Builders of small belt conveyors for checkouts, packaging tables and scanners have no room for a drive beside or under the belt. They need a conveyor drum motor: the belt's end drum with its whole drive inside. It lies level between two brackets that stop its end caps from turning, and it runs all day, indoors, where it gets splashed and dusty. The belt is flat, with no guide strips, and has to stay central by itself. The drum has to warn the conveyor's contactor before it overheats. Fitters exchange a failed drum whole.

It is a mid-priced product: cost counts at every piece, but not at the price of early failures. We make electric drives, with our own turning, milling, gear cutting, winding and assembly. Regular suppliers provide castings, forgings, mouldings, sintered parts, pressings, extrusions, weldments, heat treatment and standard parts.

| Need | Target or limit |
|---|---|
| Volume | 20,000 a year |
| Brackets | 370 mm apart inside, 410 mm outside |
| Bracket slots | 21 mm with plus tolerance, for flatted caps 35 mm across and 20 mm long |
| Drum diameter, set by the conveyor bed | 112 to 114 mm |
| Belt | 2 mm thick, up to 300 mm wide |
| Belt speed, empty to fully loaded | 0.15 to 0.25 m/s |
| Belt pull, continuous | at least 450 N |
| Belt tension, both runs together | 2,000 N |
| Jammed belt | slips at 50 Nm on the drum, which must survive |
| Life at full tension | 20,000 h |
| Supply | 3 x 400 V, 50 Hz, no separate controller |
| Cable | out through one cap, at least 1.1 m free |
| Surroundings | 5 to 40 °C, IP64 |
| Mass | at most 11 kg |

# The design

### What the belt asks of the drum

With the belt central, each bracket carries 1,000 N. A pull of 450 N at a radius of 56.65 mm is 25.5 Nm, and a jam doubles that to 50 Nm. At 0.15 to 0.25 m/s the drum turns at 25 to 42 rpm.

A four-pole induction motor runs straight from the supply at 1,500 rpm empty and, by estimate, 1,350 rpm loaded. So I need a reduction of about 36 to 53, in a tube with a bore of less than 108 mm.

### Getting 44 to 1 into a tube

| Choice | Option | At the brief's limits | Result |
|---|---|---|---|
| Motor | Brushless | Needs a controller | Out |
| | Four-pole induction | Runs direct on line | Taken |
| Gear train | Offset spur gears, one mesh on the ring | 50 Nm / 45 mm = 1.1 kN on one mesh: wide hardened steel gears | Out |
| | Planetary | Six planets share the last ring, 122 N each | Taken |
| Stages | Two, equal suns | 12 teeth run at 0.254 m/s empty; with 11 only three planets fit, and a jam puts 320 N on each mesh, or 27 MPa on moulded teeth 24 mm wide | Out |
| | Three | Suns of 20, 20 and 33 teeth, hollow where needed | Taken |
| Rings | Standing still | An inner tube with a 3 mm wall and 1 mm gap takes 8 mm off the ring | Out |
| | Turning with the drum | Keyed together, with no inner tube | Taken |

All rings have 60 teeth of module 1.5. The last planets stand on a fixed carrier and drive their ring backwards. The ratio is 4 x 4 x 2.818 - 1 = 44.09. The last ring gives 66 % of the torque (29.09 / 44.09), and the other two the rest. Twelve keys pass the sum to the gear end housing, whose press fit, with retaining adhesive, passes it to the shell.

### Sharing out 362 mm

Bracket spacing leaves 362 mm between the drum's end faces. The gear end housing and its bearings take 80.7 mm, the rings 70.4 mm, and the gear cover and motor 144.8 mm. The last 66.1 mm hold the cable end and its wiring.

### Keeping belt load out of the gears

A shaft right through the drum would have to pass through the rotor. I use two short standing shafts instead.

The gear shaft stands in two 6003 bearings 50 mm apart, because its inner end has nothing else to hold it. The bracket's force acts 30 mm outside the first bearing, which therefore carries 1,000 x (1 + 30/50) = 1,600 N. Bending there is 30,000 Nmm / 482 mm³ = 62 MPa, steady because the shaft doesn't turn.

At the other end the motor is itself part of the standing shaft. It hangs between the cable end bearing and a nose bearing 180 mm further in, which takes 1,000 x 30/180 = 167 N plus half the motor's weight. Resting the nose on the ring gears would save a piece, but would push plastic teeth out of line. A gear cover pressed in the shell carries it instead. Its 6007 bearing has a 35 mm bore, so the 33 mm pinion can pass through.

### Quiet teeth that can be moulded

At 29.1 Nm each last planet sees 71 N per mesh. Over a face 24 mm wide that is 71 / (24 x 1.5) x a form factor of about 3, or 6 MPa. A jam brings 10 MPa. Acetal planets between glass-filled nylon suns and rings need no tooth cutting, but their fatigue strength in hot oil has still to be set against that level. The long teeth have a matching draft of 0.6°, so they leave the mould and still bear along their whole face. The pinion turns fastest and has to stay pressed on a 7 mm seat, so it is hardened steel.

### Motor, heat and oil

The stator is 90 mm across and 60 mm long, with an air gap of 0.3 mm. Wire of 0.375 mm carries 0.45 A, or 4.1 A/mm².

The motor draws 235 W and the belt receives 514 N x 0.182 m/s = 93 W. The other 142 W leave through 0.12 m² of shell. Still air alone would leave it too hot, so 0.9 litre of oil brings the heat to the shell and the moving belt carries it off. A switch on the winding opens at 130 °C, in its own two-core loop to the contactor.

### Sealing a cable that comes out of a shaft

Six cores run through the hollow cable shaft. A squeezed grommet and epoxy close its bore and anchor the cable. Lip seals close both hubs. The earth core has the most slack, so it lets go last.

### Materials and processes at 20,000 a year

| Pieces | Material | Process | What it asks of the shape |
|---|---|---|---|
| Shell | Mild steel S235 | Drawn tube, turned | Stock to clean up; bored from both ends |
| End housings, cover, shields, caps | Aluminium A380 | Die cast, seats turned | Draft, ribs, cored pockets |
| Fixed carrier | Aluminium A380 | Die cast round the gear shaft | A hexagon to grip |
| Gear, cable and rotor shafts | Steel C45 | Turned, ground | Grinding stock, lead-ins |
| Pinion | Steel 16MnCr5 | Turned, hobbed, hardened | Free run-out for the hob |
| Planet pins | Steel 16MnCr5 | Headed, hardened, ground | Simple steps |
| Planets | Acetal | Moulded | Even walls; gates off running faces |
| Rings, turning carriers | PA6-GF30 | Moulded | Draft, cored hubs |
| Stator and rotor cores | M400-50A sheet | Stamped, interlocked | Constant section |
| Rotor cage | Aluminium A380 | Die cast in the core | End rings with draft |
| Winding | Enamelled copper | Wound, inserted, varnished | Room in the slots |
| Films in slots and winding heads, label | Polyester | Die cut; all but the label bent | One thickness |

Bearings, seals, circlips, shims, screws, spring pin, switch, grommets, crimps and cable are bought.

Warm aluminium grows away from steel bearing rings. On 35 mm and a 60 K rise that is 0.023 mm, so a press of 0.03 mm keeps 0.007 mm. The ring's own tolerance of 0.011 mm can use that up, so the press has to grow.

### Order of assembly

1. Wind and varnish the stator. Cast the cage, shrink the rotor on its shaft, and add bearings, front shield and pinion.
2. Close the motor with four long screws, then pot and join the cable.
3. Pin the planets on their carriers. Fit the gear shaft in its housing and stack the stages, each ring going on over its planets.
4. Press the cover with its bearing into the shell, and the shell over the gearbox.
5. Slide in the motor. The nose's full diameter enters the bearing 4 mm before the pinion reaches the planets, so the teeth meet in line.
6. Press on the cable end housing. Fit seals, oil, plug, label and caps, then the cable's ferrules.

### Check against the brief

| Target | Verdict |
|---|---|
| Volume | Dies, moulds and stamping tools suit it; capacity to be confirmed |
| Brackets | Met: 368 mm over shoulders, 408 mm overall |
| Slots | Met at nominal size: caps 35 mm across, flats 21 mm at the root and 20.65 mm at the tip; the castings' tolerance has to lie on the minus side |
| Diameter | Met: 113.3 mm in the middle, 112.3 mm at the ends |
| Belt | Width met: 340 mm of shell for 300 mm; centring by the crown to be tested |
| Speed | Met by calculation: 0.182 m/s loaded, 0.202 m/s empty |
| Pull | To be tested: 0.77 Nm x 44.09 = 34 Nm before losses, so the gears may lose a quarter; 514 N expected |
| Tension | Met by calculation for the shafts: 62 MPa in the gear shaft, 65 MPa in the bored cable shaft, and normalised C45 yields at 305 MPa, enough for a notch factor of 3 at the circlip grooves; caps, housings and the motor's joints to be tested |
| Jam | To be tested: teeth and press fit |
| Life | Not shown. Drum bearings, basic life with the belt central: (6,000 / 1,600)³ million turns at 30.6 rpm is 28,700 h, or 21,400 h with it 20 mm off. The thin oil film at this speed cuts that: modified life to ISO 281 to be worked out, with larger bearings if it falls short; gears and seals to be tested |
| Supply | Met, with no controller |
| Cable | Met: 1.27 m of jacket free |
| Overheating signal | To be tested |
| IP64, 5 to 40 °C | To be tested |
| Mass | Met: about 9 kg |
| Price | Not costed |

Some weak spots stay open:

- The motor's rating has no reserve for gears that run dry; it can only slip more. If they lose over a quarter, the stack must grow.
- Tooth stress assumes that the planets share evenly; the worst share has to be worked out from the tolerances.
- Cooling depends on the belt; the winding's temperature at 40 °C must be calculated before release, and losses cut if it is too high.
- The nose bearing's larger seat may loosen when warm: it grows 0.04 mm more than the ring, against a press of 0.03 mm. It needs a tighter press or retaining adhesive.
- The shell has only an oil film against rust, which belt and splashes wear off; it needs plating or stainless tube.
- The drum coasts when switched off, because nothing brakes it; the buyer has still to be asked if that is safe.
- Only caps, seals and oil can be changed from outside.

design.py (build123d, millimetres) builds the pieces and their assembly, and ends with product, the parts list, where each made piece names the folder of its shop programs. Its other words: bodies: what moves as one, the first standing still; joins: how the copies of a body hold; joints: a tree, each at 0 in the pose drawn; flexible: thin and springy; couples: gears, screws, belts and cables; order: each copy with the way it comes from, and how far; show: about six seconds of the product at work; stands: false if it is held, hung or bolted down; mounted: what a wall, door or bench holds; planet: wheels on a carrier; part_of: the larger machine; in_place: wound, tied or threaded where it sits; carries: the load of its use; yearly: how many are made in a year; spec: the ratings, loads, sizes and flows of such a product; harnesses: wires and cables with their ends, holds and runs, cut to length; fills: oil, gas, sand, potting or vacuum in a vessel, not drawn. Part 1 of 2:

FILE: design.py
"""Conveyor drum motor: a four-pole cage motor and three planetary stages, in oil, inside a crowned shell.

Each piece is built about z. Places along the drum count from its middle toward the cable end.
"""
from math import acos, atan2, copysign, cos, degrees, pi, radians, sin, tan

from build123d import *


# Shell
SHELL_L, SHELL_D, END_D = 340, 113.3, 112.3
TUBE_D, TUBE_BORE = 115, 105  # cold-drawn tube to EN 10305-2, each within 0.5
SEAT_D, SEAT_L, SEAT_PRESS, GEAR_BORE, MOTOR_BORE = 108, 16, 0.08, 107.6, 107.2  # all bored

# End housings and fixed shafts; depths count inward from a housing's outer face
COLLAR, EDGE_R, LINE_AT, LINE_DEEP = 11, 4, 7.5, 0.3
RECESS_D, RECESS, LABEL_D, LABEL_T = 47, 2.5, 98, 0.2
END_WALL, RIM_BORE, HUB_D, HUB_BORE, HUB_LIP, RIB_T, RIBS = 4.5, 99, 42.5, 30.5, 3, 3, 6
JOURNAL, BEARING_D, BEARING_W, BEARING_AT, BEARING_SPAN = 17, 35, 10, 12, 50  # ISO 15 bearing 6003, clearance C3
BEARING_PRESS, SLIP = 0.03, 0.01  # turning outer rings stay tight in warm aluminium; standing inner rings slide on g6
SEAL_D, SEAL_W, LEAD_L = 35, 7, 1.5  # DIN 3760 seal and its lead-in on the shaft
CLIP_GROOVE, CLIP_T, BORE_CLIP_GROOVE, BORE_CLIP_T, CLIP_PLAY = 16.2, 1, 37, 1.5, 0.1  # DIN 471 and DIN 472
PLUG_D, PLUG_L, PLUG_AT = 10, 8, 38  # DIN 906 M10 x 1 oil plug
COLLAR_D, HEX, HEX_L, SHIM_D, SHIM_T = 21, 22, 20, 24, 1  # gear shaft, with DIN 988 shims on its stub
PIPE_D, PIPE_BORE, PIPE_PRESS, FLAT_W, FLAT_DEEP = 20, 8, 0.04, 8, 0.5  # cable shaft
GROMMET_D, GROMMET_L, SQUEEZE, BUSH_BORE, STRIPPED_L = 9, 12, 0.2, 6, 20

# Caps, for a bracket slot of 21 (trade size 35 x 21 x 20; draft takes the flats to 20.65); heights count outward from a housing's outer face
CAP_D, CAP_FLATS, CAP_L, FLANGE_D, FLANGE, SHOULDER_D = 35, 21, 20, 45, 3, 36
SET_D, SET_AT, EXIT_W, EXIT_DEEP = 8, 9, 9.5, 7.5
CAP_BORE, CAP_PLAY, CAP_SUNK, OPEN_END, CLOSED_END, SET_L = 16, 0.05, 1.5, 16, 19, 8
POCKET_D, POCKET_X, POCKET_Y, POCKET_TO, SHORT_POCKET_TO = 5, 11.7, 6.4, 19.5, 13.5
SET_POCKET_TO, FLUTE_D, FLUTE_AT = 5.5, 8, 6
CROSS_PIN_D, CROSS_PIN_L, CROSS_PIN_WALL = 6, 30, 1.2  # ISO 8752 spring pin through the closed cap
CABLE_D, CORE_D, END_PIN_D, END_PIN_L = 7, 1.8, 1.4, 8

# Gears
MODULE, PRESSURE, BACKLASH, TOOTH_DRAFT = 1.5, 20, 0.2, 0.6
RING_Z, SUN_Z, PLANET_Z, PLANETS, SECOND_PLANETS = 60, 20, 20, 4, 5  # first and second stage
LAST_SUN_Z, LAST_PLANET_Z, LAST_PLANETS, LAST_SHIFT, LAST_ORBIT = 33, 13, 6, 0.25, 34.85
PINION_W, PINION_LEAD, PLANET_W, SECOND_W, LAST_W, PLANET_HUB = 12, 1.5, 8, 12, 24, 10
GATE_POSTS, GATE_POST_D, GATE_POST_AT, GATE_ROOM = 3, 2, 8, 0.7
PIN_D, PIN_TAIL, LAST_PIN_D, LAST_TAIL_D, PIN_HEAD, PIN_SUNK, PIN_PRESS = 6, 8, 8, 7, 1.5, 2, 0.05
RUN, GAP, RING_FLOAT = 0.2, 1.5, 0.8  # play where pieces run on each other, where they pass, and along the stack of rings
WALL, CARRIER_D, CARRIER_H, FIXED_D, FIXED_T, FIXED_H = 3, 76, 11, 88, 4, 12
RING_D, KEY_D, KEYS, KEY_L, KEY_PLAY, DRIVE_KEY = 100.5, 107.2, 12, 8, 0.3, 4
NOSE_D, NOSE_BEARING_D, NOSE_BEARING_W, NOSE_LEAD, NOSE_FLOAT = 35, 62, 14, 3, 2  # ISO 15 bearing 6007, which lets the pinion through
COVER_L, COVER_BAND, COVER_BORE, COVER_WEB, COVER_HOLE, OIL_HOLE, OIL_AT = 16, 5, 98, 3.5, 56, 9, 42

# Motor; heights on a shield count from the stator's end face
STATOR_D, STATOR_BORE, STACK, AIR_GAP = 90, 50, 60, 0.3
SLOTS, SLOT_AT, SLOT_R, SLOT_TOP, SLOT_MOUTH = 24, 36, 3.1, 26, 2
LINER_T, LINER_OUT, LINER_LEG, WEDGE_AT, WEDGE_LEG = 0.25, 2.5, 9.4, 27.8, 2.5
HEAD_FROM, HEAD_TO, HEAD_D, HEAD_BORE, SEPARATOR_D, SEPARATOR_W, SEPARATOR_ARC = 3, 22, 78, 52, 65, 17, 359
BARS, BAR_D, BAR_AT, BAR_FOOT, SKEW, END_RING, END_RING_D, END_RING_BORE = 18, 4, 21.9, 13.5, 15, 7, 48, 24
SHAFT_D, SHAFT_PRESS, PINION_BORE, PINION_PRESS = 12, 0.025, 7, 0.025
ROTOR_JOURNAL, ROTOR_BEARING_D, ROTOR_BEARING_W = 8, 22, 7  # ISO 15 bearing 608
ROTOR_BEARING_AT, ROTOR_SPRING = 19.5, 1.2
REGISTER, REGISTER_PLAY, SHIELD_BORE, SHIELD_D, SHIELD_RIM_D, SHIELD_H, SHIELD_HUB_D = 4, 0.03, 84.6, 89, 95, 30, 29
TIES, TIE_D, TIE_HOLE, TIE_L, TIE_AT, EAR_R, EAR_TOP = 4, 4, 4.5, 70, 48.5, 4, 5
WINDOW_D, WINDOW_AT, NOSE_STEP, NOSE_STEP_D, SHAFT_HOLE, BOSS_D, BOSS_L = 15, 31, 1.5, 39, 18, 26, 22
EARTH_AT, EARTH_ANGLE, EARTH_H, EARTH_L, LUG_T, LOCK_T, SWITCH_D, SWITCH_H = 34, 225, 4, 8, 0.75, 0.9, 9, 4

# Wiring on the rear shield; angles count from +x over the top, so that switch and splices lie above the oil
SWITCH_ANGLE, LUG_TURN, BRIDGE_ANGLES, BRIDGE_W = 45, 20, {"leads": 90, "cores": 180, "earth": 270}, 3.5
SPLICE_AT, SPLICE_ANGLE, SPLICE_H, SPLICE_RING = 33, 135, 12, 3.5  # the splices' sleeves stand clear of the gusset
LEAD_HOLE, LEAD_BORE, LEAD_FLANGE_D, LEAD_FLANGE, LEAD_BARB, LEAD_PITCH = 12, 8, 16, 2, 0.8, 1.5  # the stator's leads and their grommet

# Worked out
AXIS_Z = SHELL_D / 2
FACE = SHELL_L / 2 + COLLAR
JOURNAL_R, TIP_R = (JOURNAL - SLIP) / 2, (CAP_BORE - CAP_PLAY) / 2
SHOULDER_AT, BEARING_2_AT = BEARING_AT + BEARING_W, BEARING_AT + BEARING_SPAN
GEAR_HUB = BEARING_2_AT + BEARING_W + 1
COLLAR_AT = BEARING_2_AT + BEARING_W + RUN
HEX_AT = GEAR_HUB + 2 + WALL
FIXED_AT = GEAR_HUB + 2 + FIXED_T + GAP
RING_AT = FIXED_AT + RUN
ORBIT = MODULE * (SUN_Z + PLANET_Z) / 2
HUB_OUT = (PLANET_HUB - PLANET_W) / 2
RING_3 = RING_AT - FACE
RING_2 = RING_3 + LAST_W
RING_1 = RING_2 + GAP + CARRIER_H + RUN + SECOND_W
RING_END = RING_1 + GAP + CARRIER_H + RUN + HUB_OUT + PLANET_W
SHIMS = [RING_2 + GAP - RUN - SHIM_T, RING_2 + GAP + CARRIER_H - SHIM_T, RING_1 + GAP + WALL]
STUB_AT, STUB_CLIP = FACE + SHIMS[0], FACE + SHIMS[-1] + SHIM_T + RUN
STUB_END = STUB_CLIP + CLIP_T + CLIP_PLAY + 2
PINION = RING_END - (PLANET_W + PINION_W) / 2
COVER = RING_END + RING_FLOAT
NOSE = COVER + COVER_WEB + WALL
NOSE_L = NOSE_FLOAT + NOSE_BEARING_W + NOSE_LEAD
FRONT = NOSE + NOSE_BEARING_W + NOSE_FLOAT + NOSE_STEP + SHIELD_H
MOTOR, REAR = FRONT + STACK / 2, FRONT + STACK
PIPE_END = FACE - REAR - SHIELD_H
EXIT_AT = PIPE_END - BOSS_L - PIPE_BORE
GROMMET_AT = GROMMET_L - OPEN_END
SET_TOP = TIP_R - FLAT_DEEP + SET_L
SLOT_LEAN = 180 / SLOTS
WEDGE_R = SLOT_R - (SLOT_AT - WEDGE_AT) * sin(radians(SLOT_LEAN)) - LINER_T
ROTOR_D = STATOR_BORE - 2 * AIR_GAP
ROTOR_SHOULDER = STACK / 2 + ROTOR_BEARING_AT
ROTOR_SEAT_END = ROTOR_BEARING_AT + ROTOR_BEARING_W
FIRST_ANGLES, SECOND_ANGLES = [[k * 360 / count for k in range(count)] for count in (PLANETS, SECOND_PLANETS)]
# The last planets mesh at whole steps of 360 / 93 only: they are two sets of three, 58 and 62 degrees apart
LAST_ANGLES = [k * (LAST_SUN_Z + RING_Z) // LAST_PLANETS * 360 / (LAST_SUN_Z + RING_Z) for k in range(LAST_PLANETS)]
DRAFT = tan(radians(1))
UP = (Align.CENTER, Align.CENTER, Align.MIN)


def polar(radius, angle):
    return radius * cos(radians(angle)), radius * sin(radians(angle))


def revolved(*corners):
    """A solid about z, from its section's corners: (r, z), or (r, z, fillet radius)."""
    with BuildPart() as solid:
        with BuildSketch(Plane.XZ) as section:
            Polygon(*[c[:2] for c in corners], align=None)
            for r, z, size in [c for c in corners if len(c) == 3]:
                fillet(section.vertices().sort_by_distance((r, z, 0))[0], size)
        revolve(axis=Axis.Z)
    return solid.part


def sleeve(bore, outside, length):
    return revolved((bore / 2, 0), (outside / 2, 0), (outside / 2, length), (bore / 2, length))


def lean(depth):
    """How far a die casting's inside wall leans over its depth; an outside wall takes half."""
    return abs(depth) ** 0.5 / 6


def ribs(count, inner, outer, foot, top, width=RIB_T, start=0, draft=1):
    """Radial bars with draft, which narrow from their foot to that width at the top."""
    with BuildPart() as bars:
        with BuildSketch(Plane.XY.offset(foot)):
            with PolarLocations((inner + outer) / 2, count, start):
                Rectangle(outer - inner, width + 2 * abs(top - foot) * tan(radians(draft)))
        extrude(amount=top - foot, taper=draft)
    return bars.part


def gear(teeth, shift=0, ring=False, grow=0):
    """Involute teeth with round roots, the first on +x, grown all round by grow. With ring, the room inside a ring gear."""
    angle, pitch_r = radians(PRESSURE), MODULE * teeth / 2
    base = pitch_r * cos(angle)
    thick = MODULE * (pi / 2 + 2 * shift * tan(angle)) + (BACKLASH if ring else -BACKLASH) / 2 + 2 * grow / cos(angle)
    if ring:
        root = low = pitch_r - 0.8 * MODULE + grow
        high, tip = pitch_r + 1.1 * MODULE + grow, pitch_r + 1.25 * MODULE + grow
    else:
        root, tip = pitch_r + (shift - 1.25) * MODULE + grow, pitch_r + (shift + 1) * MODULE + grow
        low, high = max(base, root + 0.3 * MODULE), tip

    def flank(r, middle, side):
        roll = acos(base / r)
        return polar(r, middle + side * degrees(thick / 2 / pitch_r + tan(angle) - angle - tan(roll) + roll))

    step, mid = 360 / teeth, (2 * low + high) / 3
    with BuildSketch() as outline:
        with BuildLine():
            for a in [k * step for k in range(teeth)]:
                ThreePointArc(*[flank(r, a, -1) for r in (low, mid, high)])
                ThreePointArc(flank(high, a, -1), polar(tip, a), flank(high, a, 1))
                ThreePointArc(*[flank(r, a, 1) for r in (high, mid, low)])
                ThreePointArc(flank(low, a, 1), polar(root, a + step / 2), flank(low, a + step, -1))
        make_face()
    return outline.sketch


def drafted_gear(wide_end, narrow_end, *size, **kind):
    """The long teeth of the second and last stage: sun, planets and ring have matching draft, so they bear along the whole face."""
    grow = abs(wide_end - narrow_end) / 2 * tan(radians(TOOTH_DRAFT))
    with BuildPart() as teeth:
        for z, side in ((wide_end, 1), (narrow_end, -1)):
            with BuildSketch(Plane.XY.offset(z)):
                add(gear(*size, **kind, grow=side * grow))
        loft(ruled=True)
    return teeth.part


# ---- Drum

def shell_half(side):
    """Corners of the outside and of the bore, from the middle to the cable end (1) or the gear end (-1). A land of the tube stops the gear cover."""
    end, seat, stop = SHELL_L / 2, SHELL_L / 2 - SEAT_L - 2, -COVER - COVER_L
    outside = [(SHELL_D / 2, SHELL_L / 6), (END_D / 2, end)]
    bore = [(SEAT_D / 2 + 0.4, end), (SEAT_D / 2, end - 1.5), (SEAT_D / 2, seat)]
    if side > 0:
        bore += [(MOTOR_BORE / 2, seat - 1.5), (MOTOR_BORE / 2, 2), (TUBE_BORE / 2, 0)]
    else:
        bore += [(GEAR_BORE / 2, seat - 1), (GEAR_BORE / 2, -COVER - 1), (MOTOR_BORE / 2, -COVER - 3), (MOTOR_BORE / 2, stop), (TUBE_BORE / 2, stop)]
    return [[(r, side * z) for r, z in corners] for corners in (outside, bore)]


def make_shell():
    (outside, bore), (gear_outside, gear_bore) = shell_half(1), shell_half(-1)
    with BuildPart() as shell:
        add(revolved(*outside, *bore, *reversed(gear_outside + gear_bore)))
    return shell.part


def inner_seat(seat, floor, mouth):
    """Corners of a bearing seat that opens toward +z, from its mouth to its floor."""
    return [(seat + 0.5, mouth), (seat, mouth - 1), (seat, floor)]


def end_housing(rim_end, hub_end, rib_top, waist_end):
    """The bare casting. Bearing, circlip and seal go in from outside; the hub's waist is the bearing's shoulder."""
    r, spigot, seat_end = END_D / 2, (SEAT_D + SEAT_PRESS) / 2, COLLAR + SEAT_L
    seat, groove = (BEARING_D - BEARING_PRESS) / 2, BORE_CLIP_T + CLIP_PLAY
    skirt = [(KEY_D / 2, seat_end), (KEY_D / 2 - lean(rim_end - seat_end) / 2, rim_end)][:1 + (rim_end > seat_end)]
    with BuildPart() as housing:
        add(revolved((0, RECESS), (RECESS_D / 2 - 0.2, RECESS), (RECESS_D / 2, 0), (r, 0, EDGE_R),
                     (r, LINE_AT - LINE_DEEP * 0.6), (r - LINE_DEEP, LINE_AT), (r, LINE_AT + LINE_DEEP * 0.6),  # witness line on the collar
                     (r, COLLAR), (spigot, COLLAR), (spigot, seat_end - 2), *skirt, (RIM_BORE / 2 + lean(rim_end - END_WALL), rim_end),
                     (RIM_BORE / 2, END_WALL, 1), (HUB_D / 2 + 7, END_WALL), (HUB_D / 2 + lean(hub_end - 7.5), 7.5, 2), (HUB_D / 2, hub_end), (0, hub_end)))
        add(ribs(RIBS, HUB_D / 2 - 1, RIM_BORE / 2 + 2, END_WALL - 1, rib_top, RIB_T - 1, draft=2.3))
        add(revolved((0, RECESS), (SEAL_D / 2 + 0.4, RECESS), (SEAL_D / 2, RECESS + 1), (SEAL_D / 2, BEARING_AT), (seat, BEARING_AT), (seat, SHOULDER_AT),
                     (HUB_BORE / 2, SHOULDER_AT), (HUB_BORE / 2 + lean(waist_end - SHOULDER_AT), waist_end), (0, waist_end)), mode=Mode.SUBTRACT)
        with Locations((0, 0, BEARING_AT - groove)):
            Cylinder(BORE_CLIP_GROOVE / 2, groove, align=UP, mode=Mode.SUBTRACT)
    return housing.part


def make_cable_end_housing():
    return end_housing(COLLAR + SEAT_L, SHOULDER_AT + HUB_LIP, SHOULDER_AT - 1, SHOULDER_AT + HUB_LIP)


def make_gear_end_housing():
    mouth = RING_AT + KEY_L
    with BuildPart() as housing:
        add(end_housing(mouth, GEAR_HUB, GEAR_HUB / 2, BEARING_2_AT))
        add(revolved((0, GEAR_HUB), *inner_seat((BEARING_D - BEARING_PRESS) / 2, BEARING_2_AT, GEAR_HUB), (0, BEARING_2_AT)), mode=Mode.SUBTRACT)
        add(ribs(KEYS, RING_D / 2 - 1, KEY_D / 2 + 1, mouth, RING_AT, DRIVE_KEY + KEY_PLAY), mode=Mode.SUBTRACT)  # notches for the ring gear
        with Locations((0, PLUG_AT, END_WALL - 1)):
            Cone(PLUG_D - 1.3, PLUG_D - 1.8, PLUG_L - END_WALL + 2, align=UP)
        with Locations((0, PLUG_AT, 0)):
            Cylinder(PLUG_D / 2, PLUG_L + 1, align=UP, mode=Mode.SUBTRACT)
    return housing.part


def make_label():
    with BuildPart() as label:
        with BuildSketch():
            Circle(LABEL_D / 2)
            Circle(RECESS_D / 2, mode=Mode.SUBTRACT)
        extrude(amount=LABEL_T)
    return label.part


# ---- Fixed shafts and caps

def clip_groove(at):
    return [(JOURNAL_R, at), (CLIP_GROOVE / 2, at), (CLIP_GROOVE / 2, at + CLIP_T + CLIP_PLAY), (JOURNAL_R, at + CLIP_T + CLIP_PLAY)]


def shaft_end(end):
    """Corners of a fixed shaft, from its outer end to the circlip groove. The tip is thinner than the seal's track, and takes the sleeve that seal and circlip slide over."""
    return [(TIP_R - 0.5, -end), (TIP_R, 0.5 - end), (TIP_R, RECESS - LEAD_L), (JOURNAL_R, RECESS), *clip_groove(BEARING_AT - CLIP_T - CLIP_PLAY)]


def make_gear_shaft():
    hex_end = HEX_AT + HEX_L
    with BuildPart() as shaft:
        with BuildSketch(Plane.XY.offset(-CLOSED_END)):
            RegularPolygon(HEX / 2, 6, major_radius=False)
        extrude(amount=CLOSED_END + STUB_END)
        add(revolved((0, -CLOSED_END), *shaft_end(CLOSED_END), (JOURNAL_R, COLLAR_AT), (COLLAR_D / 2, COLLAR_AT), (COLLAR_D / 2, HEX_AT, 0.4), (HEX, HEX_AT),
                     (HEX, hex_end), (COLLAR_D / 2, hex_end, 0.4), (COLLAR_D / 2, STUB_AT), (JOURNAL_R, STUB_AT), *clip_groove(STUB_CLIP),
                     (JOURNAL_R, STUB_END - 0.5), (JOURNAL_R - 0.5, STUB_END), (0, STUB_END)), mode=Mode.INTERSECT)
        with BuildSketch(Plane.YZ):  # for the cross pin
            with Locations((0, -SET_AT)):
                Circle(CROSS_PIN_D / 2)
        extrude(amount=JOURNAL, both=True, mode=Mode.SUBTRACT)
    return shaft.part


def cable_bore():
    """Corners of the cable shaft's blind bore, from the drill's point to the grommet's pocket."""
    r, end = PIPE_BORE / 2, EXIT_AT + PIPE_BORE / 2 + 1
    return [(0, end + r * tan(radians(20))), (r, end), (r, GROMMET_AT), (GROMMET_D / 2, GROMMET_AT), (GROMMET_D / 2, -OPEN_END)]


def make_cable_shaft():
    """Its inner end is knurled behind a smooth pilot, to hold in the warm aluminium of the rear shield."""
    boss, seat = PIPE_END - BOSS_L, (JOURNAL + PIPE_PRESS) / 2
    with BuildPart() as shaft:
        add(revolved(*shaft_end(OPEN_END), (JOURNAL_R, SHOULDER_AT), (PIPE_D / 2, SHOULDER_AT), (PIPE_D / 2, boss), (seat, boss), (seat, PIPE_END - 1.5),
                     (seat - 0.5, PIPE_END), (0, PIPE_END), *cable_bore()))
        with Locations((FLAT_DEEP - TIP_R, 0, -SET_AT)):  # flat for the set screw
            Box(2, JOURNAL, FLAT_W, align=(Align.MAX, Align.CENTER, Align.CENTER), mode=Mode.SUBTRACT)
        with BuildSketch(Plane.YZ):  # the cores leave here
            with Locations((0, EXIT_AT)):
                Circle(PIPE_BORE / 2)
        extrude(amount=-PIPE_D, mode=Mode.SUBTRACT)
    return shaft.part


def blank_cap():
    with BuildPart() as cap:
        with BuildSketch(Plane.XY.offset(FLANGE)):
            Circle(CAP_D / 2)
            Rectangle(CAP_D, CAP_FLATS, mode=Mode.INTERSECT)
        extrude(amount=CAP_L, taper=0.5)
        fillet(cap.faces().sort_by(Axis.Z)[-1].edges(), 0.6)
        add(revolved((0, -CAP_SUNK), (FLANGE_D / 2, -CAP_SUNK), (FLANGE_D / 2 - 0.1, 0.2), (SHOULDER_D / 2, FLANGE), (0, FLANGE)))
    return cap.part


def cap_bore(depth):
    r = CAP_BORE / 2
    return [(r + 0.5, -CAP_SUNK), (r, 0.5 - CAP_SUNK), (r, depth)]


def cap_pockets(near_top=POCKET_TO, far_top=POCKET_TO):
    """They core out the thick corners, and leave a spine for the screw or pin. The tops: where the two beside it end, and the two across from it."""
    with BuildPart() as pockets:
        for x, top in ((-POCKET_X, near_top), (POCKET_X, far_top)):
            with Locations((x, -POCKET_Y, -CAP_SUNK), (x, POCKET_Y, -CAP_SUNK)):
                Cone(POCKET_D / 2, POCKET_D / 2 - lean(top + CAP_SUNK), top + CAP_SUNK, align=UP)
    return pockets.part


def open_cap_pockets():
    """The corner pockets end short of the set screw's thread and the cable's slot; a flute in the bore thins the wall on the screw's side."""
    with BuildPart() as pockets:
        add(cap_pockets(SET_POCKET_TO, SHORT_POCKET_TO))
        with Locations((-FLUTE_AT, 0, -CAP_SUNK)):
            Cone(FLUTE_D / 2, FLUTE_D / 2 - lean(OPEN_END + CAP_SUNK), OPEN_END + CAP_SUNK, align=UP)
    return pockets.part


def shaft_cap(depth, pockets, hole, through=False):
    with BuildPart() as cap:
        add(blank_cap())
        add([revolved((0, -CAP_SUNK), *cap_bore(depth), (0, depth)), pockets], mode=Mode.SUBTRACT)
        with BuildSketch(Plane.YZ):
            with Locations((0, SET_AT)):
                Circle(hole / 2)
        extrude(amount=-CAP_D, both=through, mode=Mode.SUBTRACT)
    return cap.part


def cable_exit():
    """The slot in which the cable turns aside."""
    with BuildPart() as room:
        with BuildSketch(Plane.XY.offset(FLANGE + CAP_L)):
            SlotCenterPoint((CAP_D / 4, 0), (0, 0), EXIT_W)
        extrude(amount=-EXIT_DEEP, taper=3.5)
    return room.part


def make_open_cap():
    with BuildPart() as cap:
        add(shaft_cap(OPEN_END, open_cap_pockets(), SET_D))
        add(cable_exit(), mode=Mode.SUBTRACT)
    return cap.part


def make_closed_cap():
    return shaft_cap(CLOSED_END, cap_pockets(), CROSS_PIN_D, through=True)


# ---- Gearbox

def pinion_blank():
    """Corners of the tip circle; its chamfer leads the teeth in between the planets."""
    tip = MODULE * (SUN_Z / 2 + 1)
    return [(tip - 2 * PINION_LEAD, 0), (tip, PINION_LEAD), (tip, PINION_W)]


def make_pinion():
    (r, _), (tip, _), _ = pinion_blank()
    with BuildPart() as pinion:
        with BuildSketch():
            add(gear(SUN_Z))
            Circle(PINION_BORE / 2, mode=Mode.SUBTRACT)
        extrude(amount=PINION_W)
        add(revolved((r, 0), (2 * tip - r, 0), (2 * tip - r, 2 * PINION_LEAD)), mode=Mode.SUBTRACT)
    return pinion.part


def webbed_planet(teeth, width, hub_at):
    """Cored from both sides to a web, which carries the hub. The bore has draft from its middle, so the teeth find their own line."""
    bore, hub, rim, deep = (PIN_D + RUN) / 2, PIN_D / 2 + 2.5, MODULE * (PLANET_Z / 2 - 1.25) - 2.5, (width - 2.5) / 2
    with BuildPart() as planet:
        add(teeth)
        with Locations((0, 0, hub_at)):
            Cylinder(hub + 1, PLANET_HUB, align=UP)
            add(revolved((0, 0), (bore + 0.05, 0), (bore, PLANET_HUB / 2), (bore + 0.05, PLANET_HUB), (0, PLANET_HUB)), mode=Mode.SUBTRACT)
        for out, face, floor, end in ((-width, 0, deep, hub_at), (2 * width, width, width - deep, hub_at + PLANET_HUB)):
            add(revolved((0, out), (rim, out), (rim, face), (rim - 0.2, floor, 0.6), (hub + 0.2, floor, 0.6), (hub, end), (0, end)), mode=Mode.SUBTRACT)
        with Locations((0, 0, hub_at)):
            with PolarLocations(GATE_POST_AT, GATE_POSTS):  # posts on the web keep the gates off the hub's thrust faces
                add(revolved((0, 0), (GATE_POST_D / 2, 0), (GATE_POST_D / 2 + 0.1, PLANET_HUB / 2), (GATE_POST_D / 2, PLANET_HUB), (0, PLANET_HUB)))
    return planet.part


def make_planet():
    return webbed_planet(extrude(gear(PLANET_Z), PLANET_W), PLANET_W, -HUB_OUT)


def make_second_planet():
    """The pin's head sinks in at the narrow end of the teeth, so it can't be fitted the wrong way round."""
    return webbed_planet(drafted_gear(0, SECOND_W, PLANET_Z), SECOND_W, 0)


def make_last_planet():
    head = LAST_PIN_D / 2 + PIN_HEAD + RUN
    with BuildPart() as planet:
        add(drafted_gear(0, LAST_W, LAST_PLANET_Z, LAST_SHIFT))
        Cylinder((LAST_PIN_D + RUN) / 2, LAST_W, align=UP, mode=Mode.SUBTRACT)
        with Locations((0, 0, LAST_W - PIN_SUNK)):  # takes the pin's head, at the narrow end of the teeth
            Cone(head, head + 0.1, PIN_SUNK, align=UP, mode=Mode.SUBTRACT)
    return planet.part


def pin_outline(d, hub, tail_d, tail):
    """Corners of a planet pin, with z = 0 on its carrier's boss: the knurled tail, the length that the planet runs on, and the head that keeps it."""
    knurl, run, head = (tail_d + PIN_PRESS) / 2, hub + 2 * RUN, d / 2 + PIN_HEAD
    return [(0, -tail), (knurl - 0.4, -tail), (knurl, 1 - tail), (knurl, 0), (d / 2, 0), (d / 2, run), (head, run),
            (head, run + PIN_HEAD - 0.4), (head - 0.4, run + PIN_HEAD), (0, run + PIN_HEAD)]


PLANET_PIN, LAST_PLANET_PIN = pin_outline(PIN_D, PLANET_HUB, PIN_D, PIN_TAIL), pin_outline(LAST_PIN_D, LAST_W - PIN_SUNK, LAST_TAIL_D, FIXED_H - 1)


def make_planet_pin():
    return revolved(*PLANET_PIN)


def make_last_planet_pin():
    return revolved(*LAST_PLANET_PIN)


def carrier(count, sun):
    """A plate with the next stage's sun behind, and bosses in front in whose blind holes the pins bottom."""
    with BuildPart() as piece:
        Cone(CARRIER_D / 2, CARRIER_D / 2 - 0.1, WALL, align=UP)
        with Locations((0, 0, WALL)):
            with PolarLocations(ORBIT, count):
                Cone(PIN_D / 2 + WALL, PIN_D / 2 + WALL - 0.1, CARRIER_H - WALL, align=UP)
        add(revolved((ORBIT - 1.3, WALL), (ORBIT + 1.3, WALL), (ORBIT + 1.15, CARRIER_H - 1), (ORBIT - 1.15, CARRIER_H - 1)))  # rib from boss to boss
        add(sun)
        with BuildSketch(Plane.XY.offset(CARRIER_H)):
            with PolarLocations(ORBIT, count):
                Circle(PIN_D / 2)
        extrude(amount=-PIN_TAIL, mode=Mode.SUBTRACT)
    return piece.part


def carrier_bore(low, high):
    """It runs on the gear shaft's stub, between shims."""
    r = JOURNAL / 2 + RUN
    return revolved((0, low), (r + (high - low) * DRAFT * 0.6, low), (r, high), (0, high))


def make_first_carrier():
    end = -GAP - SECOND_W
    with BuildPart() as piece:
        add(carrier(PLANETS, drafted_gear(0, end, SUN_Z)))
        add(carrier_bore(end, WALL), mode=Mode.SUBTRACT)
    return piece.part


def make_second_carrier():
    end, hollow, hub, top = -GAP - LAST_W, MODULE * (LAST_SUN_Z / 2 - 1.25) - WALL, JOURNAL / 2 + RUN + WALL, CARRIER_H - SHIM_T
    with BuildPart() as piece:
        add(carrier(SECOND_PLANETS, drafted_gear(0, end, LAST_SUN_Z).rotate(Axis.Z, 180 / LAST_SUN_Z)))
        with Locations((0, 0, WALL)):
            Cone(hub + 0.15, hub, top - WALL, align=UP)
        add([carrier_bore(0, top), revolved((0, 0), (hollow + end * DRAFT, 0, 0.8), (hollow, end), (0, end))], mode=Mode.SUBTRACT)
    return piece.part


def make_fixed_carrier():
    """z = 0 on the bosses that the last planets lie on."""
    boss, under, hub, top = LAST_TAIL_D / 2 + WALL + 0.5, -GAP - FIXED_T, HEX / 2 + FIXED_T, HEX_AT + HEX_L + WALL - FIXED_AT
    with BuildPart() as piece:
        add(revolved((0, top), (hub, top), (hub + lean(top) / 2, -GAP, 1.5), (FIXED_D / 2, -GAP), (FIXED_D / 2 - 0.2, under), (LAST_ORBIT + 2, under, 0.8),
                     (LAST_ORBIT + 1.5, 1 - FIXED_H), (LAST_ORBIT - 1.5, 1 - FIXED_H), (LAST_ORBIT - 2, under, 0.8), (0, under)))
        with Locations(*[polar(LAST_ORBIT, a) for a in LAST_ANGLES]):
            add(revolved((0, 0), (boss, 0), (boss + 0.2, -GAP), (boss - 0.3, -FIXED_H), (0, -FIXED_H)))
            Cylinder(LAST_TAIL_D / 2, 2 * FIXED_H, mode=Mode.SUBTRACT)
        add(make_gear_shaft().moved(Pos(0, 0, -FIXED_AT)), mode=Mode.SUBTRACT)  # cast round the shaft's hexagon
    return piece.part


def keyed_wall(foot, top, key=RIB_T):
    """The outside of a ring gear. Its keys drive it and centre it in the shell's bore, and let it grow with heat."""
    with BuildPart() as wall:
        add(revolved((0, foot), (RING_D / 2 + abs(top - foot) * DRAFT, foot), (RING_D / 2, top), (0, top)))
        add(ribs(KEYS, RING_D / 2 - 2, KEY_D / 2 - 0.1, foot, top, key))
    return wall.part


def skirted_ring(length, width, room):
    """A ring gear whose skirt takes the keys of the one below."""
    r, root = KEY_D / 2, MODULE * (RING_Z / 2 + 1.25)
    with BuildPart() as ring:
        add(revolved((0, 0), (r - WALL, 0), (r - WALL + 0.2, -KEY_L), (r - 0.2, -KEY_L), (r, WALL), (0, WALL)))
        add(ribs(KEYS, RING_D / 2 - 1, r + 1, -KEY_L, 0, RIB_T + KEY_PLAY), mode=Mode.SUBTRACT)
        add(keyed_wall(WALL, length))
        Cone(root + 0.4, root + 0.15, length - width, align=UP, mode=Mode.SUBTRACT)
        Cylinder(RING_D / 2, GATE_ROOM, align=UP, mode=Mode.SUBTRACT)  # clears the gates of the ring below, which seats on its keys
        with Locations(Location((0, 0, length - width), 180 / RING_Z)):
            add(room, mode=Mode.SUBTRACT)
    return ring.part


def make_ring_gear():
    return skirted_ring(RING_END - RING_1, PLANET_W, extrude(gear(RING_Z, ring=True), PLANET_W))


def make_second_ring_gear():
    return skirted_ring(RING_1 - RING_2, SECOND_W, drafted_gear(0, SECOND_W, RING_Z, ring=True))


def make_last_ring_gear():
    """Its wider keys fit the end housing only, so it can't be fitted the wrong way round."""
    with BuildPart() as ring:
        add(keyed_wall(LAST_W / 2, 0, DRIVE_KEY))
        add(keyed_wall(LAST_W / 2, LAST_W))
        add(drafted_gear(0, LAST_W, RING_Z, ring=True).rotate(Axis.Z, 180 / RING_Z), mode=Mode.SUBTRACT)
    return ring.part


def cover_rim():
    """Corners of the gear cover's seat in the shell, from its leading end."""
    r = (MOTOR_BORE + SEAT_PRESS) / 2
    return [(r - 0.4, COVER_L), (r, COVER_L - 1.5), (r, COVER_BAND)]


def make_gear_cover():
    """Pressed in the shell, it carries the motor's nose, so that no belt load passes through the ring gears."""
    seat, floor, rim, band = (NOSE_BEARING_D - BEARING_PRESS) / 2, COVER_WEB + WALL, COVER_BORE / 2, MOTOR_BORE / 2 - 0.6
    top = floor + NOSE_BEARING_W
    with BuildPart() as cover:
        add(revolved((COVER_HOLE / 2 + 0.3, COVER_WEB), (rim - 0.4, COVER_WEB, 1), (rim, 0), (band - 0.3, 0), (band, COVER_BAND), *reversed(cover_rim()),
                     (rim + lean(COVER_L - floor), COVER_L), (rim, floor, 1), (seat + 4 + lean(top - floor), floor, 1), (seat + 4, top),
                     *inner_seat(seat, floor, top), (COVER_HOLE / 2, floor)))
        add(ribs(RIBS, seat + 2, rim + 2, floor - 1, COVER_L - 1, RIB_T - 1, draft=3))
        with Locations((0, 0, COVER_WEB)):
            with PolarLocations(OIL_AT, RIBS, 180 / RIBS):
                Cone(OIL_HOLE / 2 - lean(WALL), OIL_HOLE / 2, WALL, align=UP, mode=Mode.SUBTRACT)
    return cover.part


# ---- Motor

def slot_side(at, r, further=0):
    """Where a slot's side touches a circle on its middle line, or a point further along that side."""
    (x, y), (dx, dy) = polar(r, 90 + SLOT_LEAN), polar(further, SLOT_LEAN)
    return at + x + dx, y + dy


def mirrored(point):
    return point[0], -point[1]


def slot(inset=0, top=SLOT_TOP):
    """A stator slot on +x with a round floor; the teeth between the slots have even width."""
    floor = slot_side(SLOT_AT, SLOT_R - inset)
    corner = (top, floor[1] - (floor[0] - top) * tan(radians(SLOT_LEAN)))
    with BuildSketch() as outline:
        with BuildLine():
            Polyline(floor, corner, mirrored(corner), mirrored(floor))
            ThreePointArc(floor, (SLOT_AT + SLOT_R - inset, 0), mirrored(floor))
        make_face()
    return outline.sketch


def make_stator_core(stock=0):
    with BuildPart() as core:
        with BuildSketch():
            Circle(STATOR_D / 2 + stock)
            Circle(STATOR_BORE / 2 - stock, mode=Mode.SUBTRACT)
            with PolarLocations(0, SLOTS):
                add(slot(), mode=Mode.SUBTRACT)
            with PolarLocations(SLOT_TOP, SLOTS):
                Rectangle(4, SLOT_MOUTH, mode=Mode.SUBTRACT)
        extrude(amount=STACK / 2, both=True)
    return core.part


def slot_film(at, r, leg):
    """A strip of film bent to a U, whose legs run along the slot: outward, or inward if leg is negative."""
    with BuildPart() as film:
        with BuildSketch():
            with BuildLine():
                side = [slot_side(at, r), slot_side(at, r, leg), slot_side(at, r - LINER_T, leg), slot_side(at, r - LINER_T)]
                Polyline(side)
                Polyline([mirrored(point) for point in side])
                for point, radius in ((side[0], r), (side[-1], r - LINER_T)):
                    ThreePointArc(point, (at - copysign(radius, leg), 0), mirrored(point))
            make_face()
        extrude(amount=STACK / 2 + LINER_OUT, both=True)
    return film.part


def make_slot_liner():
    return slot_film(SLOT_AT, SLOT_R, -LINER_LEG)


def make_slot_wedge():
    """Shuts the slot's mouth and laps the liner, so that no wire faces bare steel."""
    return slot_film(WEDGE_AT, WEDGE_R, WEDGE_LEG)


def make_phase_separator():
    """A band of film between the two tiers of coils in a winding head, where the phases cross."""
    with BuildPart() as band:
        with BuildSketch(Plane.XZ):
            with Locations((SEPARATOR_D / 2, 0)):
                Rectangle(LINER_T, SEPARATOR_W, align=(Align.MIN, Align.MAX))
        revolve(axis=Axis.Z, revolution_arc=SEPARATOR_ARC)
    return band.part


def make_winding():
    low, high = STACK / 2 + HEAD_FROM, STACK / 2 + HEAD_TO
    with BuildPart() as winding:
        add(revolved((HEAD_BORE / 2, low), (HEAD_D / 2, low), (HEAD_D / 2, high, 3), (HEAD_BORE / 2, high, 3)))
        with Locations((0, 0, high - SEPARATOR_W)):
            add(sleeve(SEPARATOR_D - 0.04, SEPARATOR_D + 2 * LINER_T + 0.04, SEPARATOR_W), mode=Mode.SUBTRACT)
        mirror(about=Plane.XY)
        with BuildSketch():
            with PolarLocations(0, SLOTS):
                add([slot(LINER_T + 0.02, WEDGE_AT + WEDGE_LEG), slot(2 * LINER_T + 0.02, WEDGE_AT - 0.2)])
            with PolarLocations(WEDGE_AT, SLOTS):
                Circle(WEDGE_R - LINER_T - 0.03)
        extrude(amount=low, both=True)
    return winding.part


def cage_bars():
    """The rotor's pear-shaped bars, skewed by one stator slot. They are sized for the silicon alloy, whose resistance starts a loaded belt: 10% slip at full load."""
    side, foot_r = 90 + 180 / BARS, BAR_D / 2 - (BAR_AT - BAR_FOOT) * sin(pi / BARS)
    top, foot = [(at + polar(r, side)[0], polar(r, side)[1]) for at, r in ((BAR_AT, BAR_D / 2), (BAR_FOOT, foot_r))]
    with BuildSketch(Plane.XY.offset(-STACK / 2)) as bar:
        with BuildLine():
            ThreePointArc(top, (BAR_AT + BAR_D / 2, 0), mirrored(top))
            Line(mirrored(top), mirrored(foot))
            ThreePointArc(mirrored(foot), (BAR_FOOT - foot_r, 0), foot)
            Line(foot, top)
        make_face()
    twisted = Solid.extrude_linear_with_rotation(bar.sketch.face(), (0, 0, -STACK / 2), (0, 0, STACK), SKEW)
    return [twisted.rotate(Axis.Z, k * 360 / BARS) for k in range(BARS)]


def make_rotor_core(stock=0):
    with BuildPart() as core:
        with BuildSketch():
            Circle(ROTOR_D / 2 + stock)
            Circle(SHAFT_D / 2 - stock, mode=Mode.SUBTRACT)
        extrude(amount=STACK / 2, both=True)
        add(cage_bars(), mode=Mode.SUBTRACT)
    return core.part


def cage_end_rings():
    low, high = STACK / 2, STACK / 2 + END_RING
    with BuildPart() as rings:
        add(revolved((END_RING_BORE / 2, low), (END_RING_D / 2, low), (END_RING_D / 2 - 0.4, high), (END_RING_BORE / 2 + 0.5, high, 1)))
        mirror(about=Plane.XY)
    return rings.part


def make_rotor_cage():
    with BuildPart() as cage:
        add(cage_end_rings())
        add(cage_bars())
    return cage.part


def rotor_shaft_outline():
    """Corners from the pinion's end to the rear end."""
    seat, journal, body = (PINION_BORE + PINION_PRESS) / 2, ROTOR_JOURNAL / 2, (SHAFT_D + SHAFT_PRESS) / 2
    tip, end = PINION - MOTOR, ROTOR_SHOULDER + ROTOR_BEARING_W
    return [(seat - 0.4, tip), (seat, tip + 1), (seat, tip + PINION_W), (journal - 0.1, tip + PINION_W), (journal - 0.1, -end - 2), (journal, -end - 1),
            (journal, -ROTOR_SHOULDER), (body - 0.5, -ROTOR_SHOULDER), (body, 1.5 - ROTOR_SHOULDER), (body, ROTOR_SHOULDER - 1.5),
            (body - 0.5, ROTOR_SHOULDER), (journal, ROTOR_SHOULDER), (journal, end - 0.5), (journal - 0.5, end)]


def make_rotor_shaft():
    outline = rotor_shaft_outline()
    with BuildPart() as shaft:
        add(revolved((0, outline[0][1]), *outline, (0, outline[-1][1])))
    return shaft.part


def shield_cup(first_window=WINDOW_D):
    """What both shields share: a cup with register, ears, windows and a hub."""
    floor, hub = SHIELD_H - WALL, ROTOR_BEARING_AT - 0.5
    with BuildPart() as cup:
        add(revolved((0, hub), (SHIELD_HUB_D / 2, hub), (SHIELD_HUB_D / 2 + lean(floor - hub), floor, 1), (SHIELD_BORE / 2 - lean(floor), floor, 1.5), (SHIELD_BORE / 2, 0),
                     ((STATOR_D + REGISTER_PLAY) / 2, 0), ((STATOR_D + REGISTER_PLAY) / 2, -REGISTER), (SHIELD_RIM_D / 2 + 0.2, -REGISTER), (SHIELD_RIM_D / 2, 2),
                     (SHIELD_D / 2, 2, 0.8), (SHIELD_D / 2 - lean(SHIELD_H) / 2, SHIELD_H, 3), (0, SHIELD_H)))
        with BuildSketch(Plane.XY.offset(-REGISTER)):
            with PolarLocations(TIE_AT, TIES, 180 / TIES):
                Circle(EAR_R)
        extrude(amount=REGISTER + EAR_TOP, taper=2)
        with Locations((0, 0, -REGISTER)):
            Cylinder((STATOR_D + REGISTER_PLAY) / 2, REGISTER, align=UP, mode=Mode.SUBTRACT)
        for k, d in enumerate([first_window, *[WINDOW_D] * (TIES - 1)]):
            with Locations((*polar(WINDOW_AT, k * 360 / TIES), floor)):
                Cone(d / 2 - lean(WALL), d / 2, WALL, align=UP, mode=Mode.SUBTRACT)
    return cup.part


def shield_bore(seat_end, bore):
    r, hub = ROTOR_BEARING_D / 2, ROTOR_BEARING_AT - 0.5
    return [(r + 0.5, hub), (r, hub + 0.5), (r, seat_end), (bore / 2, seat_end)]


def shield_nose():
    """Corners of the nose, from its tip. It slides in the gear cover's bearing, which it finds before the pinion meets the planets."""
    r, step = (NOSE_D - 2 * SLIP) / 2, SHIELD_H + NOSE_STEP
    return [(r - 0.8, step + NOSE_L), (r, step + NOSE_L - NOSE_LEAD), (r, step)]


def make_front_shield():
    step, end, hollow = SHIELD_H + NOSE_STEP, SHIELD_H + NOSE_STEP + NOSE_L, NOSE_D / 2 - WALL
    with BuildPart() as shield:
        add(shield_cup())
        add(revolved((hollow - lean(end - SHIELD_H), SHIELD_H), (hollow, end), *shield_nose(), (NOSE_STEP_D / 2 - 0.1, step), (NOSE_STEP_D / 2, SHIELD_H)))
        add(revolved((0, ROTOR_BEARING_AT - 0.5), *shield_bore(ROTOR_SEAT_END, SHAFT_HOLE), (SHAFT_HOLE / 2 + 0.3, SHIELD_H), (0, SHIELD_H)), mode=Mode.SUBTRACT)
        with PolarLocations(TIE_AT, TIES, 180 / TIES):
            Cylinder(TIE_D / 2, 2 * EAR_TOP, mode=Mode.SUBTRACT)
    return shield.part


def tie_bridge():
    """Cast across a window; a cable tie goes round it and the wires that lie on it."""
    with BuildPart() as bridge:
        with BuildSketch(Plane.XZ) as section:
            Trapezoid(BRIDGE_W, WALL, 84, align=(Align.CENTER, Align.MAX))
            fillet(section.vertices().group_by(Axis.Y)[-1], 0.8)
        extrude(amount=WINDOW_D / 2 + 1, both=True)
    return bridge.part


def make_rear_shield():
    """One window takes the grommet for the stator's leads; the others have a tie bridge, and let the oil through beside it."""
    end = SHIELD_H + BOSS_L
    with BuildPart() as shield:
        add(ribs(TIES, BOSS_D / 2 - 2, EARTH_AT + 2, SHIELD_H, end, RIB_T, 180 / TIES))
        add(revolved((0, SHIELD_H), (EARTH_AT, SHIELD_H), (BOSS_D / 2 - 1, end - 3), (0, end - 3)), mode=Mode.INTERSECT)  # gussets
        add(shield_cup(LEAD_HOLE + 2 * lean(WALL)))
        with Locations((0, 0, SHIELD_H)):
            with Locations(*[Location((*polar(WINDOW_AT, a), 0), a) for a in BRIDGE_ANGLES.values()]):
                add(tie_bridge())
            Cone(BOSS_D / 2 + BOSS_L * DRAFT, BOSS_D / 2, BOSS_L, align=UP)
            with Locations(polar(EARTH_AT, EARTH_ANGLE)):
                Cone(TIE_D + 0.2, TIE_D, EARTH_H, align=UP)
                Cylinder(TIE_D / 2, 2 * EARTH_H, mode=Mode.SUBTRACT)
        add(revolved((0, ROTOR_BEARING_AT - 0.5), *shield_bore(ROTOR_SEAT_END + ROTOR_SPRING, JOURNAL), (JOURNAL / 2, end), (0, end)), mode=Mode.SUBTRACT)
        with PolarLocations(TIE_AT, TIES, 180 / TIES):
            Cylinder(TIE_HOLE / 2, 2 * EAR_TOP, mode=Mode.SUBTRACT)
    return shield.part

# ---- Bought parts

def ball_bearing(bore, land, outside, width):
    """The inner ring with its track, and the outer ring with its row of balls as one bead."""
    ball = (outside - bore) / 8
    with BuildPart() as inner:
        add(sleeve(bore, land, width))
        chamfer(inner.edges().filter_by(GeomType.CIRCLE).group_by(SortBy.RADIUS)[0], 0.3)
        with Locations((0, 0, width / 2)):
            Torus(land / 2 + 0.6 * ball, ball + 0.02, mode=Mode.SUBTRACT)
    with BuildPart() as outer:
        add(sleeve(land + 0.4, outside, width))
        chamfer(outer.edges().filter_by(GeomType.CIRCLE).group_by(SortBy.RADIUS)[-1], 0.3)
        with Locations((0, 0, width / 2)):
            Torus(land / 2 + 0.6 * ball, ball)
    return inner.part, outer.part


def make_oil_seal():
    r, out = JOURNAL / 2, SEAL_D / 2
    return revolved((out - 0.45, 0), (out, 0.7), (out, SEAL_W - 0.7), (out - 0.45, SEAL_W), (out - 1.6, SEAL_W), (out - 1.8, 2), (r + 2.1, 2), (r + 1.8, 3),
                    (r + 2.8, 4.4), (r + 2.5, 6.2), (r + 1.6, 6.6), (r, 5), (r + 1.4, 2), (r, 0.7), (r, 0.3), (r + 1.5, 0))


def make_grommet():
    """Squeezed between the cable and its pocket."""
    return sleeve(CABLE_D, GROMMET_D + 2 * SQUEEZE, GROMMET_L)


def make_lead_bush():
    r, bore, wall = PIPE_BORE / 2, BUSH_BORE / 2, (PIPE_D - PIPE_BORE) / 2
    return revolved((bore, -wall), (r + SQUEEZE, -wall), (r + SQUEEZE, 0), (r + 1.5, 0), (r + 1.5, 1.5), (bore, 1.5, 0.7))


def make_lead_grommet():
    """It is pushed in from outside, and its tapered lip springs out behind the wall."""
    bore, hole, flange = LEAD_BORE / 2, LEAD_HOLE / 2, LEAD_FLANGE_D / 2
    return revolved((bore, LEAD_FLANGE, 0.4), (flange, LEAD_FLANGE, 0.8), (flange, 0, 0.8), (hole, 0), (hole, -WALL),
                    (hole + LEAD_BARB, -WALL), (hole - LEAD_BARB, -WALL - LEAD_FLANGE), (bore, -WALL - LEAD_FLANGE, 0.4))


def make_cross_pin():
    """Its slot lies in the line of the load."""
    with BuildPart() as pin:
        with Locations((0, 0, -CROSS_PIN_L / 2)):
            Cylinder(CROSS_PIN_D / 2, CROSS_PIN_L)
            chamfer(pin.edges().filter_by(GeomType.CIRCLE), 1.3, CROSS_PIN_WALL / 2)
            Cylinder(CROSS_PIN_D / 2 - CROSS_PIN_WALL, CROSS_PIN_L, mode=Mode.SUBTRACT)
        with Locations((0, -CROSS_PIN_D / 2, -CROSS_PIN_L / 2)):
            Box(0.72, CROSS_PIN_D, CROSS_PIN_L, mode=Mode.SUBTRACT)
    return pin.part


def make_rotor_wave_washer():
    bore, outside, thick = 17.8, 21.6, 0.3
    wave = (ROTOR_SPRING - thick) / 2
    rims = [Edge.make_spline([(*polar(d / 2, a), wave + wave * cos(radians(3 * a))) for a in range(0, 360, 10)], periodic=True) for d in (bore, outside)]
    with BuildPart() as washer:
        extrude(Face.make_surface_from_curves(*rims), amount=thick, dir=(0, 0, 1))
    return washer.part


def circlip(groove, width, thick, gap, hole):
    """A ring that thins toward its lugs; width is negative in a bore."""
    r = groove / 2
    with BuildPart() as clip:
        with BuildSketch():
            Circle(r + abs(width) * 2)
            with Locations((0, 0.2 * width)):
                Circle(r + 0.8 * width, mode=Mode.INTERSECT if width > 0 else Mode.SUBTRACT)
            with Locations(*[polar(r + 0.7 * width, side * degrees((gap / 2 + hole) / r) - 90) for side in (1, -1)]):
                Circle(0.8 * abs(width))
                Circle(hole / 2, mode=Mode.SUBTRACT)
            Circle(r, mode=Mode.SUBTRACT if width > 0 else Mode.INTERSECT)
            Rectangle(gap, groove, align=(Align.CENTER, Align.MAX), mode=Mode.SUBTRACT)
        extrude(amount=thick)
    return clip.part


def make_shaft_circlip():
    return circlip(CLIP_GROOVE, 2.3, CLIP_T, 3.3, 1.7)


def make_bore_circlip():
    return circlip(BORE_CLIP_GROOVE, -3.4, BORE_CLIP_T, 6.8, 2.5)


def socket_screw(d, length, socket, head=0):
    """A set screw, or with head a cap screw; it points to -z."""
    with BuildPart() as screw:
        add(revolved((0, -length), (d / 2 - 0.6, -length), (d / 2, 0.6 - length), (d / 2, 0), (0, 0)))
        if head:
            Cylinder(head / 2, d, align=UP)
        with BuildSketch(Plane.XY.offset(d if head else 0)):
            RegularPolygon(socket / 2, 6, major_radius=False)
        extrude(amount=-0.75 * socket, mode=Mode.SUBTRACT)
    return screw.part


def make_earth_lug():
    with BuildPart() as lug:
        with BuildSketch():
            Circle(4)
            Rectangle(7, 2.8, align=(Align.MIN, Align.CENTER))
            Circle(2.15, mode=Mode.SUBTRACT)
        extrude(amount=LUG_T)
        with Locations(Location((6.2, 0, 1.65), (0, 90, 0))):
            add(sleeve(CORE_D, 3.3, 4.8))
    return lug.part


def make_lock_washer():
    with BuildPart() as washer:
        add(sleeve(4.6, 7.6, LOCK_T))
        Box(4, 0.3, LOCK_T, align=(Align.MIN, Align.CENTER, Align.MIN), mode=Mode.SUBTRACT)
    return washer.part


def make_thermal_switch():
    """It comes in an insulating cap, with two leads at its side."""
    with BuildPart() as switch:
        Cylinder(SWITCH_D / 2, SWITCH_H, align=UP)
        fillet(switch.edges().sort_by(Axis.Z)[-1], 1)
    return switch.part


def along(s, turn=0):
    """A place on the drum's axis, with z toward the cable end."""
    return Location((0, -s, AXIS_Z), (90, 0, turn))


def back(s):
    return Location((0, -s, AXIS_Z), (-90, 0, 0))


def on_shield(radius, angle, height):
    """A place over the rear shield's outer face, with x the way that the angle counts."""
    return along(REAR + SHIELD_H) * Location((*polar(radius, angle), height), angle + 90)


def planet_places(s, orbit, teeth, angles):
    """Each planet is turned into mesh with the ring."""
    return [along(s) * Location((*polar(orbit, a), 0), a + (180 - a * RING_Z) / teeth) for a in angles]


GEAR_END, CABLE_END = along(-FACE), back(FACE)
STAGE_1 = planet_places(RING_END - PLANET_W, ORBIT, PLANET_Z, FIRST_ANGLES)
STAGE_2 = planet_places(RING_1 - SECOND_W, ORBIT, PLANET_Z, SECOND_ANGLES)
STAGE_3 = planet_places(RING_3, LAST_ORBIT, LAST_PLANET_Z, LAST_ANGLES)
EARTH = on_shield(EARTH_AT, EARTH_ANGLE, EARTH_H) * Rot(0, 0, LUG_TURN)
SWITCH = on_shield(WINDOW_AT, SWITCH_ANGLE, HEAD_TO - SHIELD_H)
LEAD_WINDOW, SPLICES = on_shield(WINDOW_AT, 0, 0), on_shield(SPLICE_AT, SPLICE_ANGLE, SPLICE_H)

CABLE = [(0, -209, 59), (1, -216, 64), (1, -222, 72), (2, -225, 82), (2, -225, 94), (3, -223, 107), (5, -219, 120), (7, -213, 131), (9, -204, 140),
         (9, -193, 146), (9, -182, 149), (9, -168, 151), (7, -145, 151), (3, -113, 151), (-2, -90, 152), (-9, -73, 154), (-17, -61, 155), (-30, -49, 155),
         (-45, -41, 153), (-60, -37, 150), (-76, -36, 145), (-94, -37, 138), (-107, -39, 131), (-118, -44, 121), (-125, -49, 110), (-129, -54, 98),
         (-130, -59, 81), (-127, -61, 63), (-121, -59, 46), (-112, -53, 31), (-100, -43, 19), (-86, -30, 10), (-70, -12, 6), (-56, 10, 4), (-45, 34, 4),
         (-39, 54, 4), (-37, 68, 4), (-37, 86, 4), (-40, 105, 4), (-49, 129, 4), (-60, 145, 4), (-73, 155, 4), (-88, 160, 4), (-113, 163, 4),
         (-131, 162, 4), (-144, 159, 4), (-154, 153, 4), (-162, 144, 4), (-167, 131, 6), (-169, 116, 8), (-168, 99, 11), (-164, 78, 12), (-156, 52, 10),
         (-148, 34, 7), (-140, 22, 5), (-130, 11, 4), (-118, 5, 4), (-105, 4, 4), (-93, 7, 4), (-80, 16, 4), (-71, 27, 4), (-62, 44, 4), (-57, 61, 4),
         (-55, 77, 4), (-57, 92, 4), (-63, 106, 4), (-74, 118, 4), (-86, 125, 4), (-100, 129, 4), (-121, 132, 4), (-133, 130, 4), (-143, 126, 4),
         (-151, 118, 4), (-157, 107, 4), (-161, 87, 4), (-164, 61, 4)]
CORES = {"L1": [(-166, 45, 2), (-168, 17, 1), (-172, 0, 1)], "L2": [(-164, 36, 3), (-165, 16, 3), (-167, -1, 1)],
         "L3": [(-163, 40, 1), (-162, 17, 1), (-161, -2, 1)], "TC1": [(-153, 42, 1), (-150, 26, 1), (-147, 8, 1)],
         "TC2": [(-156, 41, 1), (-154, 26, 1), (-152, 6, 1)], "PE": [(-154, 50, 1), (-138, 37, 1), (-121, 19, 1)]}
CABLE_L, CORE_L = 1280, {"L1": 62, "L2": 62, "L3": 63, "TC1": 58, "TC2": 58, "PE": 62}  # free lengths outside the shaft
END_PINS = [Pos(c) * Rot(0, 0, degrees(atan2(c[1] - b[1], c[0] - b[0]))) * Rot(0, 90, 0) for _, b, c in CORES.values()]
